**Background**
Data rooms and telecom closets receive multimode fibre cables that are already fitted with LC connectors. Technicians need a fixed place in the rack to join these cables to patch cords, and they re-patch daily while the rack is running. We need a passive 19-inch fibre patch panel, one unit high. We expect to sell 4,000 a year.

**Goals**
- 24 LC duplex ports, 48 fibres in all.
- Any cord can be released by finger with its neighbours plugged in.
- Each rear cable is secured behind its own port with ordinary 2.5 mm cable ties, at least 100 mm behind the port, so that connectors carry no cable load.
- A single adapter can be replaced from the front.
- All ports arrive closed against dust, front and rear, and open by hand with 1 to 10 N.
- Works cost of at most EUR 45, adapters included.

**Constraints**
- Rack to IEC 60297: front 482.6 mm wide and, finish included, at most 44 mm high; M6 screws on 465.1 x 31.75 mm; 450 mm between posts; units every 44.45 mm. At most 170 mm deep behind the posts' front face.
- Ports to IEC 61754-20. Insertion loss at most 0.3 dB, over 500 matings.
- Adapter positions also accept the common SC simplex pattern: opening 13.0 to 13.3 x 9.5 to 9.8 mm, two M2 screws 18 mm apart, panel at most 1.7 mm thick, all after finishing.
- Mass at most 0.8 kg, for fitting by one person.
- A latched cord withstands a 40 N pull. Tied cables may load the panel with 50 N, downward or sideways, without lasting set or contact with the unit below.
- Indoors, -10 to +60 °C. Plastics rated V-0; ports beige, the site's multimode colour.
- Metal parts bonded to the rack through the mounting.

The designer's answer:

**What the brief comes down to**

Three loads matter: 40 N on a cord, and 50 N of cable hung well behind the rack posts, either down or to one side. The vertical room is small. A front 43.6 mm high leaves 0.85 mm to a next unit of the same height.

**Fitting 24 ports across the rack**

1. *One row, adapters upright.* The SC simplex flange is 22 mm long. Lying flat, 24 of them need 528 mm, which is wider than the rack. Two rows of 12 would fit, but cords from the upper row would hang over the lower ports, and two cables would share each place behind. Upright in one row, every port has its own column.

2. *Pitch 17 mm.* Bodies 9.4 mm wide leave 7.6 mm between neighbours. The latches face sideways into that gap, where a finger has to reach them. At 17.5 mm the openings would span 23 x 17.5 + 9.7 = 412 mm, but only 408 mm is free between the tabs that hold the side arms.

**Carrying cables without a tray**

3. *Open frame.* A floor of 440 x 150 x 1.5 mm steel weighs 0.78 kg, almost the whole allowance. Two arms and a cross bar do the job instead. The frame ends 150 mm behind the front face, or 148.5 mm behind the posts' front face.

4. *Front plate, 1.5 mm HC340LA steel.* With 80 µm of powder on each face it is nominally 1.66 mm thick, 0.04 mm inside the 1.7 mm limit. Flat, its section at an opening has I = (43.6 - 13.3) x 1.5³ / 12 = 8.5 mm⁴, and 40 N at mid-width would bend it some 40 mm over 440 mm. Folding the top and bottom edges back 10 mm raises I to about 570 mm⁴ and cuts this to 0.6 mm. The folds stop at 440 mm width, and reliefs separate them from the flat ears.
 - With 50 N shared evenly by the arms, I estimate a local peak near 285 MPa at the lower reliefs. Cables tied to the bar's last tongue, 201 mm off centre, put (217.8 + 201) / 435.6 = 96% on one arm instead of half, and 285 x 0.96 / 0.5 = 547 MPa would bend a bare ear for good. So a 2 mm plate of the same steel, 36.7 x 43 mm, is welded to the front of each ear, across the reliefs. It takes about 2³ / (2³ + 1.5³) = 70%, which leaves the ear some 160 MPa and gives the plate 160 x 2 / 1.5 = 213 MPa. The steel guarantees at least 320 MPa.

5. *Arms, 2 mm HC340LA.* Sideways load bends the blades into an S, because two rivets at each end of the bar hold its angle. Each arm takes 25 N over about 122 mm. At the front rivet hole the stress is 25 x 122 / 2 / ((18.3 - 3.4) x 2² / 6) = 154 MPa, and I estimate 176 MPa at a spot weld. Only 140 MPa can be counted on from DC01, hence the harder steel. A 1.5 mm arm would see 273 MPa, too near its 320 MPa. The arms are 43.6 mm high near the plate and 18 mm at the rear, which keeps the sides open.
 - Level lower edges would have 0.85 - 0.16 = 0.69 mm below them once both units are coated. I estimate that 50 N at mid-span lowers the bar's lip 1.2 mm, and at one end 1.2 x 0.96 / 0.5 = 2.3 mm, before the ear plates stiffen it. So the edges rise 2 mm from the front plate to the rear, where 0.85 + 2 - 0.16 = 2.69 mm is free.

6. *Tie bar, 1.5 mm DC01.* Its top lies 14.5 mm above the panel's lower edge and the lower fibres at 18.7 mm, so cables run out almost straight and rest on it. There are 24 T-shaped tongues. The tie loops round a 4 mm neck, and the 9 mm head keeps it on. The slots round the head are 3 mm wide, for 2.5 mm ties. The necks start 119 mm behind the rear ports.
 - A flat strip with these cut-outs would sag nearly 70 mm under 50 N at mid-span. A 12 mm rear flange with a 5.8 mm return lip gives I of about 940 mm⁴, and 50 x 435.6³ / (48 x 210,000 x 940) = 0.44 mm.
 - The bar sits 2.5 mm above the panel's lower edge, 0.5 mm higher than the arms' rear ends, which adds to the 0.85 mm below.

**Holding two ferrules on one axis**

7. *Bronze split sleeves, bought.* The 1.24 mm bore springs open on a 1.249 mm ferrule. Zirconia costs more, and multimode fibre doesn't need it; the cost target decides. A zirconia sleeve, 1.62 mm outside, would also thin the moulded holder from 0.685 to 0.625 mm with the same play.

8. *Adapter in two halves.* A sleeve 6.8 mm long must sit behind a 1.35 mm lip at each end, so the housing splits at the plane where the ferrules meet. The pockets leave 0.2 mm play along and 0.1 mm across, and the sleeve follows the ferrules. Ultrasonic welding joins the halves without glue or clips.

9. *Glass-filled PBT, V-0, beige.* It comes in V-0 grades and suits the temperature range. The port walls have 0.5° of draft, but the latch-side rails and a 0.5 mm land on each other wall stay level and hold 4.69 mm from the floor to 1.9 mm short of the mouth, where the centre wall ends. Each latch bears on two shoulders, each about 1.0 mm wide within the port and at least 1.0 mm long: 40 / (2 x 1.0 x 1.0) = 20 MPa in shear.

10. *Both flanges in front of the plate.* A front cord pulls against the screw heads and a rear cord pulls the flange onto the plate, so neither loads the weld. Two screws free the adapter from the front.

11. *Thread-forming M2 x 6 screws.* They form their thread in 1.8 mm punched holes; 1.5 mm of steel gives 1.5 / 0.4 = 3.75 pitches. Press-in nuts would add 192,000 parts a year.

12. *One dust plug for all 96 openings.* It is soft V-0 TPE, and its socket stretches over the sleeve holder, closing the optical path itself.

**Making it at 4,000 a year**

- Front plate and tie bar: turret-punched, since their holes repeat, then bent on the brake. No press tool to pay off. Openings are punched 9.7 x 13.3 mm and measure about 9.54 x 13.14 mm after coating.
- Arms: laser-cut from one outline, with one bend to the left or right.
- Ear plates: laser-cut from the arms' sheet, one flat part for both sides.
- Adapter halves: 96,000 of each justify moulds. One slide forms the latch windows; stepped core pins form the sleeve pockets.
- Dust plugs: 384,000, in a multi-cavity mould, cored from both ends.
- Bought: sleeves, flange screws, 3.2 x 8 mm aluminium blind rivets. The rivets clamp 2 + 0.2 + 1.5 = 3.7 mm.

**Assembly**

1. Spot-weld the arms and ear plates to the front plate in a jig with pins through the rack slots. Two welds a side go through all three sheets, and two more join each ear to its plate.
2. Mask the backs of the ears and the rivet holes; powder-coat frame and bar.
3. Rivet the bar between the arms. The 0.2 mm play at each end takes both coats.
4. Drop two sleeves into each rear half and close it with the front half. The sleeves stand 3.3 mm out and the locating pins only 1.3 mm, so funnels catch the sleeves first.
5. Weld the halves; check sleeve float and insertion loss.
6. Insert the adapters from the front, latch sides to the left, and drive the screws.
7. Clean the ports and fit the dust plugs.

**Check against the brief**

- 24 duplex ports, 48 fibres: met.
- Finger release: to be tested; 7.6 mm between bodies.
- Ties: met; one tongue per port, 119 mm behind it.
- Adapter replaced from the front: met for the adapter and its two screws, but its rear cable must first be unplugged from behind. Can the technicians reach behind the rack for that?
- Dust closure: met for the optical bores, 96 plugs; the ports' corners and latch keyways stay open. Are closed bores enough for the site? Pull of 1 to 10 N: to be tested.
- EUR 45: not costed; parts, tools and labour must be priced before release. Bronze sleeves, formed threads, one arm outline and one dust plug serve it; the ear plates, the harder steel and the V-0 TPE add to it.
- Rack fit: met. Front 482.6 mm wide before coating and about 43.8 mm high after it; 442.6 mm over the rivet heads, plus coat; 148.5 mm deep behind the posts' front face; slots on 465.1 x 31.75 mm.
- LC ports: 4.69 mm square at 6.25 mm pitch, catch at 9.9 mm. The latch keyway is kept low, 5.15 mm above the fibre, to leave a wall over it. Fit to be tested with plugs from several makers.
- 0.3 dB and 500 matings: to be tested. The sleeve's 1.5 mm outside size must be agreed with its supplier.
- SC simplex pattern: met only at nominal sheet and coat, 9.54 x 13.14 mm, screws 18 mm apart, 1.66 mm thick. Width and thickness have only 0.04 mm to spare, and ordinary sheet tolerance is wider than that. The openings should be punched wider, and a thinner coat or a thinner or closer-rolled sheet settled, before release; sheet and coat thickness must also be checked in production.
- Mass: about 0.77 kg as drawn, of which about 0.68 kg is steel. Powder adds about 0.01 kg. Sheet 3% over its nominal thickness would use up the 0.02 kg that is left, and mills may deliver more than that. So the 0.8 kg limit isn't secured: either the order must cap the sheet's thickness or a steel part must get lighter, and the panel must be weighed.
- 40 N on a cord: to be tested.
- 50 N sideways: to be tested. 154 MPa in the arms, and an estimated 176 MPa at a spot weld, stand against at least 320 MPa guaranteed yield. Bending, thread forming and the welds through three sheets must be tried in HC340LA.
- 50 N downward: to be tested, and the test must include all the load at one end. For that case I estimate 160 MPa in the ear and 213 MPa in its plate, against 320 MPa, and 2.3 mm of drop at the rear, against 2.69 mm of room.
- Temperature range: to be tested. Beige ports: met. V-0: not shown yet. The rating holds only down to a listed thickness, and the sleeve holders' walls are 0.685 mm, so PBT and TPE grades rated at the parts' thinnest walls must be chosen. The plugs' pull must be tested in that TPE.
- Bonding: to be tested. Bare ears and rivet holes provide the path; there is no earth stud, and the bare steel relies on dry indoor air.

design.py (build123d, millimetres) builds the pieces and their assembly, and ends with product, the parts list, where each made piece names the folder of its shop programs. Its other words: bodies: what moves as one, the first standing still; joins: how the copies of a body hold; joints: a tree, each at 0 in the pose drawn; holds_by: the pair that keeps a setting, or hand, or load; loose: taken away before the rest moves; order: each copy with the way it comes from, and how far; show: about six seconds of the product at work; stands: false if it is held, hung or bolted down; mounted: what a wall, door or bench holds; set: formed after fitting; carries: the load of its use; yearly: how many are made in a year; spec: the ratings, loads, sizes and flows of such a product; tools: tool points with their payload.

FILE: design.py
"""1U open-frame fibre patch panel: 24 LC duplex adapters in a folded plate, two arms and a cable-tie bar."""
from math import radians, tan

from build123d import *


# Frame
WIDTH, HEIGHT, DEPTH = 482.6, 43.6, 150
SHEET, BEND_R, CORNER_R = 1.5, 1, 1
FRAME = 440  # over the folds and arms; passes the 450 between rack posts
FOLD = 10  # depth of the top and bottom folds
RELIEF_W, RELIEF_DEPTH = 1.5, 3.3  # where a fold meets an ear
RACK_X, RACK_Z = 465.1, 31.75  # IEC 60297 rack holes, 1U
SLOT_L, SLOT_W, SLOT_R = 10, 6.6, 2.5  # for M6 rack screws
EAR_PLATE_W, EAR_PLATE_SHEET, EAR_PLATE_INSET = 36.7, 2, 0.3  # stiffens an ear across the reliefs; inset for the play of the weld jig
COUNT, PITCH = 24, 17
WINDOW_W, WINDOW_H, WINDOW_R = 9.7, 13.3, 0.3  # SC simplex cut-out, 9.5 x 13.1 once coated
PILOT_HOLE = 1.8  # DIN 7500-2 for M2 in steel: the flange screws form their own thread in it, through the coat

# Arms, measured from the plate's front face and lower edge
ARM_SHEET = 2  # the flat blades alone take the cables' pull sideways
SLOPE_FROM, SLOPE_TO, TAIL_Z, TAIL_H, TAIL_R = 18, 80, 2, 20, 4  # the rear end reaches from TAIL_Z up to TAIL_H, to sink under load without touching the unit below
NOTCH_Y, NOTCH_Z = FOLD + 0.5, SHEET + 0.4  # the arm's nose passes between the folds
WELD_TAB, TAB_Y, TAB_Z = 16, 5, 2.9  # spot-welded behind the plate, clear of the folds' radii
RIVET_YS, RIVET_Z, RIVET_HOLE = (126, 141.5), 7.5, 3.4  # kept bare, so that the rivets fit and bond the bar to the frame

# Tie bar
BAR_PLAY = 0.2  # at each end, for the coats of bar and arm
BAR_L, BAR_W, BAR_H = FRAME - 2 * (ARM_SHEET + BAR_PLAY), 32.5, 12
BAR_Z = 2.5
BAR_LIP, BAR_CORNER = 5.8, 3.3  # return lip and open corners of the rear flange, which stiffens the bar
TIE_PITCH, TIE_BACK = 17.5, 12.5  # cut-outs, and their middle from the rear edge
CUT_W, CUT_L, CUT_R = 15, 11, 0.8
HEAD_W, HEAD_L, NECK_W, NECK_L = 9, 3, 4, 5  # T-shaped tongue

# Adapter halves: z runs along the fibre from the plane where the ferrules meet, +y is the latch side
BODY_W, BODY_H, BODY_R, HALF_L, DRAFT = 12.9, 9.4, 0.4, 14.6, 0.5
SETBACK = 1.9  # of the latch wall behind the mouth
FLANGE_L, FLANGE_T, FLANGE_R = 22, 1.5, 1.5
SCREW_PITCH, SCREW_HOLE = 18, 2.3  # SC simplex flange
PORT, PORT_PITCH, PORT_Y = 4.69, 6.25, -1.4  # IEC 61754-20 LC duplex
LAND = 0.5
RAIL_GAP, EAR_FROM, EAR_TO, KEY_W, KEY_TO = 3.5, 3, 3.8, 2.6, 5.15  # keyway, heights from the fibre; lowered to leave a wall above it
CATCH, LATCH_L, LATCH_W = 9.9, 3, 1.2  # windows for the ears of the plug's latch
YOKE_W, YOKE_DROP = 1.8, 0.15  # notch under the centre wall, so that no ledge stops a duplex plug
FLOOR = 0.9  # a plug goes 0.4 past its catch, so that the latch springs up
RAMP_L, RAMP_H = 1.8, 0.9  # lead-in under the shoulders
TUBE_D, TUBE_END, TUBE_CHAMFER = 2.97, 4, 0.1  # sleeve holder, at the standard's largest; enters the LC plug's 3.1 nose bore
POCKET_D, POCKET_L, LIP_D, LIP_CHAMFER = 1.6, 3.5, 1.35, 0.2  # the sleeve floats in the cored pocket, behind the lip
POCKET_LEAD = 0.4  # funnel that catches a leaning sleeve as the halves close
SEAM_X, SEAM_Y, SEAM_R, SEAM_W, SEAM_H = 12.4, 7.6, 1, 0.6, 0.4  # groove for the weld round both sleeves
SEAM_SHEAR = 0.2  # the tongue enters the groove at its tip and is this much wider at its root, which melts
PIN_X, PIN_Y, PIN_D, PIN_L, PIN_LEAD, PIN_HOLE = 16.4, 2.9, 1.5, 1.3, 0.3, 1.55  # two pins keep the halves in line
PORTS = [(side * PORT_PITCH / 2, PORT_Y) for side in (-1, 1)]
PINS = [(side * PIN_X / 2, PIN_Y) for side in (-1, 1)]

SLEEVE_D, SLEEVE_BORE, SLEEVE_L, SLEEVE_SLIT = 1.5, 1.24, 6.8, 0.2

# Dust plug, from its inner end
PLUG_L, STEM_D, STEM_L, FLARE_L, GRIP_D, GRIP_R, PLUG_DRAFT = 16.5, 4.1, 13, 1.5, 5.8, 0.5, 1
HOLLOW_D, HOLLOW_L = 2.8, 9  # depth
SOCKET_D, SOCKET_L, SOCKET_LEAD, CORE_D, CORE_L = 2.7, 2, 0.3, 2, 6  # stretches over the holder tube, and seats on its end

# Bought fasteners; the screw's cross is drawn straight-sided
SCREW_D, SCREW_L, SCREW_HEAD, SCREW_HEAD_H, CROSS_L, CROSS_W = 2, 6, 3.5, 0.8, 2, 0.5
RIVET_D, RIVET_HEAD, RIVET_RIM, RIVET_CROWN, RIVET_BULB, MANDREL_D = 3.2, 6.7, 0.45, 1.3, 4.6, 2
RIVET_GRIP = ARM_SHEET + BAR_PLAY + SHEET

FROM_EDGE = (Align.CENTER, Align.MIN)
FROM_CORNER = (Align.MIN, Align.MIN)
UPWARD = (Align.CENTER, Align.CENTER, Align.MIN)


def make_front_plate():
    """Origin in the middle of the front face."""
    with BuildPart() as plate:
        with BuildSketch(Plane.YZ):  # channel between the ears
            with Locations((FOLD, 0)):
                RectangleRounded(2 * FOLD, HEIGHT, BEND_R + SHEET)
                RectangleRounded(2 * (FOLD - SHEET), HEIGHT - 2 * SHEET, BEND_R, mode=Mode.SUBTRACT)
            Rectangle(2 * FOLD, HEIGHT, mode=Mode.INTERSECT)
        extrude(amount=FRAME / 2, both=True)
        with BuildSketch(Plane.XZ):  # ears
            RectangleRounded(WIDTH, HEIGHT, CORNER_R)
            Rectangle(FRAME, HEIGHT, mode=Mode.SUBTRACT)
        extrude(amount=-SHEET)
        with BuildSketch(Plane.XZ):
            with GridLocations(FRAME + RELIEF_W, HEIGHT, 2, 2):
                SlotOverall(2 * RELIEF_DEPTH, RELIEF_W, rotation=90)
            with GridLocations(RACK_X, RACK_Z, 2, 2):
                RectangleRounded(SLOT_L, SLOT_W, SLOT_R)
            with GridLocations(PITCH, 0, COUNT, 1):
                RectangleRounded(WINDOW_W, WINDOW_H, WINDOW_R)
            with GridLocations(PITCH, SCREW_PITCH, COUNT, 2):
                Circle(PILOT_HOLE / 2)
        extrude(amount=-SHEET, mode=Mode.SUBTRACT)
    return plate.part


def make_ear_plate():
    """Origin midway between its rack slots, on the rear face; turned over end for end, it serves the other side."""
    with BuildPart() as plate:
        with BuildSketch(Plane.XZ):
            with Locations(((WIDTH - RACK_X) / 2 - EAR_PLATE_INSET, 0)):
                RectangleRounded(EAR_PLATE_W, HEIGHT - 2 * EAR_PLATE_INSET, CORNER_R, align=(Align.MAX, Align.CENTER))
            with GridLocations(0, RACK_Z, 1, 2):
                RectangleRounded(SLOT_L, SLOT_W, SLOT_R, mode=Mode.SUBTRACT)
        extrude(amount=EAR_PLATE_SHEET)
    return plate.part


def arm_outline(front):
    """Side view of an arm, with its tab reaching forward to y = front."""
    steps = [(front, TAB_Z), (TAB_Y, TAB_Z), (TAB_Y + TAB_Z - NOTCH_Z, NOTCH_Z), (NOTCH_Y, NOTCH_Z), (NOTCH_Y, 0)]
    with BuildSketch() as outline:
        Polygon(*steps, (DEPTH, TAIL_Z), (DEPTH, TAIL_H), (SLOPE_TO, TAIL_H), (SLOPE_FROM, HEIGHT), *[(y, HEIGHT - z) for y, z in steps[::-1]], align=None)
        fillet([corner for corner in outline.vertices().sort_by_distance((DEPTH, TAIL_H))[1:] if corner.X > SHEET], CORNER_R / 2)
        fillet(outline.vertices().sort_by_distance((DEPTH, TAIL_H))[0], TAIL_R)
        with Locations([(y, RIVET_Z) for y in RIVET_YS]):
            Circle(RIVET_HOLE / 2, mode=Mode.SUBTRACT)
    return outline.sketch


def make_left_arm():
    """The outer face lies on x = 0."""
    with BuildPart() as arm:
        with BuildSketch() as plan:  # blade and weld tab
            with Locations((0, SHEET)):
                Rectangle(WELD_TAB, DEPTH, align=FROM_CORNER)
            fillet(plan.vertices().sort_by_distance((0, 0))[0], BEND_R + ARM_SHEET)
            with Locations((ARM_SHEET, SHEET + ARM_SHEET)):
                RectangleRounded(WELD_TAB, DEPTH, BEND_R, align=FROM_CORNER, mode=Mode.SUBTRACT)
        extrude(amount=HEIGHT)
        with BuildSketch(Plane.YZ):
            add(arm_outline(0))
        extrude(amount=WELD_TAB, mode=Mode.INTERSECT)
    return arm.part


def make_right_arm():
    return mirror(make_left_arm(), Plane.YZ)


def tie_cutout():
    """The opening round one T-shaped tongue."""
    with BuildSketch() as cutout:
        Rectangle(CUT_W, CUT_L)
        with Locations((0, -CUT_L / 2)):
            Rectangle(NECK_W, NECK_L, align=FROM_EDGE, mode=Mode.SUBTRACT)
        with Locations((0, NECK_L - CUT_L / 2)):
            Rectangle(HEAD_W, HEAD_L, align=FROM_EDGE, mode=Mode.SUBTRACT)
        fillet(cutout.vertices(), CUT_R)
    return cutout.sketch


def make_tie_bar():
    """A strip with two end tabs and a lipped rear flange; origin under the middle of its rear face."""
    with BuildPart() as bar:
        Box(BAR_L, BAR_W, BAR_H, align=(Align.CENTER, Align.MAX, Align.MIN))
        lower, *_, upper = (edges.sort_by(Axis.Y) for edges in bar.edges().group_by(Axis.Z))
        fillet([*upper[1:], lower[-1]], BEND_R + SHEET)
        offset(amount=-SHEET, openings=bar.faces().sort_by(Axis.Y)[0])
        with BuildSketch():  # of the floor, only the lip is there
            Rectangle(BAR_L - 2 * SHEET, 2 * BAR_W)
            Rectangle(BAR_L - 2 * BAR_CORNER, 2 * BAR_LIP, mode=Mode.SUBTRACT)
        extrude(amount=SHEET, mode=Mode.SUBTRACT)
        with BuildSketch():
            with GridLocations(BAR_L, 0, 2, 1):
                RectangleRounded(2 * BAR_CORNER, 2 * BAR_CORNER, CUT_R)
            with Locations((0, -TIE_BACK)), GridLocations(TIE_PITCH, 0, COUNT, 1):
                add(tie_cutout())
        extrude(amount=BAR_H, mode=Mode.SUBTRACT)
        with BuildSketch(Plane.YZ), Locations([(y - DEPTH, RIVET_Z - BAR_Z) for y in RIVET_YS]):
            Circle(RIVET_HOLE / 2)
        extrude(amount=BAR_L / 2, both=True, mode=Mode.SUBTRACT)
    return bar.part


def lc_port():
    """The room for one LC plug: a square for its frame and a keyway for its latch."""
    with BuildPart() as port:
        with BuildSketch(Plane.XY.offset(FLOOR)):
            Rectangle(PORT, PORT)
            Rectangle(RAIL_GAP, EAR_FROM, align=FROM_EDGE)
            Rectangle(KEY_W, KEY_TO, align=FROM_EDGE)
            with Locations((0, EAR_FROM)):
                Rectangle(PORT, EAR_TO - EAR_FROM, align=FROM_EDGE)
        extrude(amount=HALF_L - FLOOR)
        with BuildSketch(Plane.YZ), Locations((EAR_TO, HALF_L - SETBACK)):
            Polygon((0, SETBACK), (0, -RAMP_L), (RAMP_H, 0), (RAMP_H, SETBACK), align=None)
        extrude(amount=PORT / 2, both=True)
        walls = port.faces().filter_by(lambda face: abs(face.normal_at().Z) < 0.01)
        draft(walls - walls.filter_by_position(Axis.Y, PORT / 2 - 0.01, PORT / 2 + 0.01), Plane.XY.offset(FLOOR), -DRAFT)  # the rails stay level
        with BuildSketch(), PolarLocations(PORT / 2, 3, 180, 270):  # lands on the other three walls
            Rectangle(LAND, LAND, align=(Align.MIN, Align.CENTER))
        extrude(amount=HALF_L, mode=Mode.SUBTRACT)
    return port.part


def sleeve_pocket():
    """Funnel, pocket and lip, as one stepped core pin forms them from the joint face."""
    pocket, lip, land_end = POCKET_D / 2, LIP_D / 2, TUBE_END - LIP_CHAMFER
    with BuildPart() as pin:
        with BuildSketch(Plane.XZ):
            Polygon((0, 0), (pocket + POCKET_LEAD, 0), (pocket, POCKET_LEAD), (pocket, POCKET_L), (lip, POCKET_L), (lip, land_end), (0, land_end), align=None)
        revolve(axis=Axis.Z)
    return pin.part


def weld_seam(shear=0):
    """The groove round both sleeves, or with `shear` the wedge-shaped tongue that melts into it and fills it."""
    with BuildPart() as seam:
        for side, mode in ((1, Mode.ADD), (-1, Mode.SUBTRACT)):
            for z, width in ((0, SEAM_W + shear), (SEAM_H, SEAM_W - shear)):
                with BuildSketch(Plane.XY.offset(z)):
                    RectangleRounded(SEAM_X + side * width, SEAM_Y + side * width, SEAM_R + side * width / 2)
            loft(mode=mode)
    return seam.part


def latch_windows():
    """Four openings in the latch wall; their outer ends are the catch shoulders."""
    with BuildPart() as windows:
        with Locations([(x, y + EAR_TO, CATCH) for x, y in PORTS]), GridLocations(KEY_W + LATCH_W, 0, 2, 1):
            Box(LATCH_W, BODY_H / 2, LATCH_L, align=(Align.CENTER, Align.MIN, Align.MAX))
    return windows.part


def adapter_half():
    """What both halves share: flange, body, two keyed ports and the sleeve holders."""
    with BuildPart() as half:
        with BuildSketch():
            RectangleRounded(FLANGE_L, BODY_H, FLANGE_R)
        extrude(amount=FLANGE_T, taper=DRAFT)
        with BuildSketch():
            RectangleRounded(BODY_W, BODY_H, BODY_R)
        extrude(amount=HALF_L, taper=DRAFT)
        with GridLocations(SCREW_PITCH, 0, 2, 1):
            Hole(SCREW_HOLE / 2)
        with Locations(PORTS):
            add(lc_port(), mode=Mode.SUBTRACT)
        with BuildSketch(Plane.YZ), Locations((PORT_Y, HALF_L)):  # the mouth slopes back to the latch wall
            Polygon((PORT / 2, 0), (KEY_TO, -SETBACK), (BODY_H, -SETBACK), (BODY_H, 0), align=None)
        extrude(amount=BODY_W / 2, both=True, mode=Mode.SUBTRACT)
        with BuildSketch(Plane.XY.offset(HALF_L)), Locations((0, PORT_Y)):  # room for a duplex plug's yoke
            Rectangle(PORT_PITCH, BODY_H, align=FROM_EDGE)
            Rectangle(YOKE_W, PORT + 2 * YOKE_DROP)
        extrude(amount=-SETBACK, mode=Mode.SUBTRACT)
        add(latch_windows(), mode=Mode.SUBTRACT)
        with Locations(PORTS):
            Cylinder(TUBE_D / 2, TUBE_END, align=UPWARD)
        chamfer(half.edges(Select.LAST).group_by(Axis.Z)[-1], TUBE_CHAMFER)
        with Locations(PORTS):
            add(sleeve_pocket(), mode=Mode.SUBTRACT)
            with Locations((0, 0, TUBE_END)):
                CounterSinkHole(LIP_D / 2, LIP_D / 2 + LIP_CHAMFER, TUBE_END, 90)
    return half.part


def make_front_half():
    with BuildPart() as half:
        with Locations(PINS):
            Cylinder(PIN_D / 2, PIN_L, align=(Align.CENTER, Align.CENTER, Align.MAX))
        chamfer(half.edges().group_by(Axis.Z)[0], PIN_LEAD)
        add(adapter_half())
        add(weld_seam(SEAM_SHEAR), rotation=(0, 180, 0))
    return half.part


def make_rear_half():
    with BuildPart() as half:  # all but its flange lies behind the plate
        add(adapter_half())
        with Locations(PINS):
            Cylinder(PIN_HOLE / 2, FLANGE_T, align=UPWARD, mode=Mode.SUBTRACT)
        add(weld_seam(), mode=Mode.SUBTRACT)
    return half.part


def make_dust_plug():
    stem_top = STEM_D / 2 + STEM_L * tan(radians(PLUG_DRAFT))
    with BuildPart() as plug:
        with BuildSketch(Plane.XZ) as section:
            Polygon((0, 0), (STEM_D / 2, 0), (stem_top, STEM_L), (GRIP_D / 2, STEM_L + FLARE_L), (GRIP_D / 2, PLUG_L), (0, PLUG_L), align=None)
            fillet(section.vertices().sort_by_distance((GRIP_D, PLUG_L))[0], GRIP_R)
        revolve(axis=Axis.Z)
        with BuildSketch(Plane.XY.offset(PLUG_L)):
            Circle(HOLLOW_D / 2)
        extrude(amount=-HOLLOW_L, taper=PLUG_DRAFT, mode=Mode.SUBTRACT)
        with BuildSketch():
            Circle(CORE_D / 2)
        extrude(amount=CORE_L, taper=PLUG_DRAFT, mode=Mode.SUBTRACT)
        with Locations(Rot(180, 0, 0)):
            CounterSinkHole(SOCKET_D / 2, SOCKET_D / 2 + SOCKET_LEAD, SOCKET_L, 90)
    return plug.part


def make_split_sleeve():
    with BuildPart() as sleeve:
        with BuildSketch():
            Circle(SLEEVE_D / 2)
            Circle(SLEEVE_BORE / 2, mode=Mode.SUBTRACT)
            Rectangle(SLEEVE_SLIT, SLEEVE_D, align=FROM_EDGE, mode=Mode.SUBTRACT)
        extrude(amount=SLEEVE_L / 2, both=True)
    return sleeve.part


def make_flange_screw():
    with BuildPart() as screw:
        Cylinder(SCREW_HEAD / 2, SCREW_HEAD_H, align=UPWARD)
        fillet(screw.edges().sort_by(Axis.Z)[-1], SCREW_HEAD_H / 2)
        with BuildSketch():
            Circle(SCREW_D / 2)
        extrude(amount=-SCREW_L)
        with BuildSketch(Plane.XY.offset(SCREW_HEAD_H)):
            Rectangle(CROSS_L, CROSS_W)
            Rectangle(CROSS_W, CROSS_L)
        extrude(amount=CROSS_W / 2 - SCREW_HEAD_H, mode=Mode.SUBTRACT)
    return screw.part


def make_rivet():
    """The hollow body as set; the head bears on z = 0."""
    bore, back = MANDREL_D / 2, -RIVET_GRIP
    with BuildPart() as body:
        with BuildSketch(Plane.XZ):
            with BuildLine():
                Polyline((RIVET_HEAD / 2, RIVET_RIM), (RIVET_HEAD / 2, 0), (RIVET_D / 2, 0), (RIVET_D / 2, back))
                Spline((RIVET_D / 2, back), (RIVET_BULB / 2, back - 0.4 * RIVET_D), (0.54 * RIVET_D, back - RIVET_D), tangents=((1, 0), (-0.2, -1)))
                Polyline((0.54 * RIVET_D, back - RIVET_D), (bore, back - RIVET_D), (bore, RIVET_CROWN))
                RadiusArc((bore, RIVET_CROWN), (RIVET_HEAD / 2, RIVET_RIM), RIVET_HEAD)
            make_face()
        revolve(axis=Axis.Z)
    return body.part


def make_rivet_mandrel():
    """What stays in the rivet after the stem has snapped."""
    with BuildPart() as mandrel:
        with Locations((0, 0, -RIVET_GRIP - RIVET_D)):
            Cylinder(MANDREL_D / 2, RIVET_GRIP + RIVET_D + RIVET_RIM, align=UPWARD)
            Cylinder(0.46 * RIVET_D, 0.4 * RIVET_D, align=(Align.CENTER, Align.CENTER, Align.MAX))
        fillet(mandrel.edges().sort_by(Axis.Z)[0], RIVET_D / 4)
    return mandrel.part


PANEL = Rot(0, 0, 90)  # the front faces +x
EAR_PLATES = [PANEL * Pos(side * RACK_X / 2, 0, HEIGHT / 2) * Rot(0, 90 - side * 90, 0) for side in (-1, 1)]
# Adapters stand upright with their latch sides to the left
FRONTS = [PANEL * Plane((at.position.X, -FLANGE_T, HEIGHT / 2), (0, 0, 1), (0, -1, 0)).location for at in GridLocations(PITCH, 0, COUNT, 1)]
REARS = [front * Rot(0, 180, 0) for front in FRONTS]
PLUG_SEATS = [place * Pos(x, y, TUBE_END - SOCKET_L) for place in FRONTS + REARS for x, y in PORTS]
RIVETS = [PANEL * Pos(side * FRAME / 2, y, RIVET_Z) * Rot(0, side * 90, 0) for side in (-1, 1) for y in RIVET_YS]

if __name__ == "__main__":
    ear_plate, front_half, rear_half, sleeve = make_ear_plate(), make_front_half(), make_rear_half(), make_split_sleeve()
    plug, screw, rivet, mandrel = make_dust_plug(), make_flange_screw(), make_rivet(), make_rivet_mandrel()
    assembly = Compound(children=[
        PANEL * Location((0, 0, HEIGHT / 2)) * make_front_plate(),  # Front plate-1
        PANEL * Location((-FRAME / 2, 0, 0)) * make_left_arm(),  # Left arm-1
        PANEL * Location((FRAME / 2, 0, 0)) * make_right_arm(),  # Right arm-1
        *[place * ear_plate for place in EAR_PLATES],  # Ear plate
        PANEL * Location((0, DEPTH, BAR_Z)) * make_tie_bar(),  # Tie bar-1
        *[place * rivet for place in RIVETS],  # Rivet
        *[place * mandrel for place in RIVETS],  # Rivet mandrel
        *[place * front_half for place in FRONTS],  # Adapter front half
        *[place * rear_half for place in REARS],  # Adapter rear half
        *[place * Pos(x, y) * sleeve for place in FRONTS for x, y in PORTS],  # Split sleeve
        *[place * Pos(side * SCREW_PITCH / 2, 0, FLANGE_T) * screw for place in FRONTS for side in (-1, 1)],  # Flange screw
        *[place * plug for place in PLUG_SEATS],  # Dust plug
    ])


def copies(name, count, first=1):
    return [f"{name}-{n}" for n in range(first, first + count)]


ADAPTERS = range(1, COUNT + 1)
FRONT, REAR, RIGHT = [1, 0, 0], [-1, 0, 0], [0, 1, 0]
HALVES = copies("Adapter front half", COUNT) + copies("Adapter rear half", COUNT)
PLUGS = copies("Dust plug", 4 * COUNT)

FRONT_PLUGS, REAR_PLUGS, PULL = PLUGS[:2 * COUNT], PLUGS[2 * COUNT:], 25
STEEL = {"material": "steel DC01", "finish": "#262628 paint"}
HARD_STEEL = {**STEEL, "material": "steel HC340LA"}  # at least 320 MPa yield, for the parts that carry the cables' load to the rack
BEIGE = {"material": "PBT-GF30 V0", "finish": "#c4ad80 plastic"}
BLIND_RIVET = "blind rivet 3.2 x 8, dome, aluminium, grip 3.5 to 5"

product = {
    "name": "1U 24-port LC duplex fibre patch panel",
    "yearly": 4000,
    "pieces": {
        "Front plate": {"folder": "front_plate", **HARD_STEEL},
        "Left arm": {"folder": "left_arm", **HARD_STEEL},
        "Right arm": {"folder": "right_arm", **HARD_STEEL},
        "Ear plate": {"folder": "ear_plate", **HARD_STEEL},
        "Tie bar": {"folder": "tie_bar", **STEEL},
        "Adapter front half": {"folder": "front_half", **BEIGE},
        "Adapter rear half": {"folder": "rear_half", **BEIGE},
        "Dust plug": {"folder": "dust_plug", "material": "TPE V0", "finish": "white plastic"},  # soft, so that its grip outlasts the moulding's scatter
        "Split sleeve": {"bought": "LC split sleeve 1.25 x 6.8, phosphor bronze, 1.5 outside", "material": "phosphor bronze", "finish": "bronze", "grams": 0.03},
        "Flange screw": {"bought": "thread-forming miniature pan head screw M2 x 6, cross recess, head 3.5", "material": "hardened steel", "finish": "nickel", "grams": 0.19,
                         "threads": [{"male": True, "d": SCREW_D, "pitch": -0.4, "from": [0, 0, 0], "to": [0, 0, -SCREW_L]}]},
        "Rivet": {"bought": BLIND_RIVET, "material": "aluminium AlMg3.5", "finish": "aluminium", "grams": 0.16, "set": True},
        "Rivet mandrel": {"bought": BLIND_RIVET, "material": "mild steel", "finish": "zinc steel", "grams": 0.18},
    },
    "bodies": {"frame": ["Front plate-1"], **{plug: [plug] for plug in PLUGS}},
    "joins": [
        *[[arm, "Front plate-1", "weld"] for arm in ("Left arm-1", "Right arm-1")],  # two spot welds on each tab, in a jig
        *[[plate, "Front plate-1", "weld"] for plate in copies("Ear plate", 2)],  # by the same welds, and two more on each ear
        *[[f"Adapter front half-{n}", f"Adapter rear half-{n}", "weld"] for n in ADAPTERS],  # ultrasonic shear joint
        *[[f"Rivet mandrel-{n}", f"Rivet-{n}", "crimp"] for n in range(1, len(RIVETS) + 1)],  # the mandrel jams in the set rivet
    ],
    "joints": [{"name": f"pull {plug}", "type": "slide", "on": "frame", "moves": plug, "at": list(seat.position),
                "axis": FRONT if plug in FRONT_PLUGS else REAR, "range": [0, PULL], "loose": True, "holds_by": [plug, HALVES[n // 2]]}
               for n, (plug, seat) in enumerate(zip(PLUGS, PLUG_SEATS))],

    "order": [
        {"put": ["Front plate-1"]},
        {"put": ["Left arm-1", "Right arm-1"], "from": REAR, "travel": 20},
        {"put": copies("Ear plate", 2), "from": FRONT, "travel": 20},
        {"put": ["Tie bar-1"], "from": [0, 0, 1], "travel": 30},
        *[{"put": [f"Rivet-{n}", f"Rivet mandrel-{n}"], "from": list(Plane(place).z_dir), "travel": 15} for n, place in enumerate(RIVETS, 1)],
        *[{"group": f"adapter {n}", "steps": [
            {"put": [f"Adapter rear half-{n}"]},
            {"put": copies("Split sleeve", 2, 2 * n - 1), "from": FRONT, "travel": 10},
            {"put": [f"Adapter front half-{n}"], "from": FRONT, "travel": 10}]} for n in ADAPTERS],
        *[{"put": [f"@adapter {n}"], "from": FRONT, "travel": 30} for n in ADAPTERS],
        {"put": copies("Flange screw", 2 * COUNT), "from": FRONT, "travel": 20},  # 0.1 N m above the forming torque
        {"put": FRONT_PLUGS, "from": FRONT, "travel": 20},
        {"put": REAR_PLUGS, "from": REAR, "travel": 20},
    ],
    "show": [{"move": {f"pull {plug}": to for plug in plugs}, "seconds": 1.5}
             for plugs, to in ((FRONT_PLUGS[:2], PULL), (FRONT_PLUGS, PULL), (REAR_PLUGS, PULL), (PLUGS, 0))],
    "carries": [{"on": ["Tie bar-1"], "newtons": 50}],  # tied cables
    "stands": False,
    "mounted": ["Front plate-1"],  # by the rack's own four M6 screws, which a swap undoes
    "spec": {"size": [None, WIDTH, HEIGHT], "grams": 765, "watts": 0,
             "loads": [{"on": "Adapter front half-1", "newtons": 40, "way": FRONT},  # pull on a latched patch cord
                       {"on": "Tie bar-1", "newtons": 50, "way": RIGHT}],  # tied cables that leave to the side
             "mates": [["Front plate-1", "rack 19 1U"], ["Adapter front half-1", "LC adapter"], ["Adapter rear half-1", "LC adapter"]],
             "swap": {"pull": FRONT, "grip": "Front plate-1", "tools": True}},
}
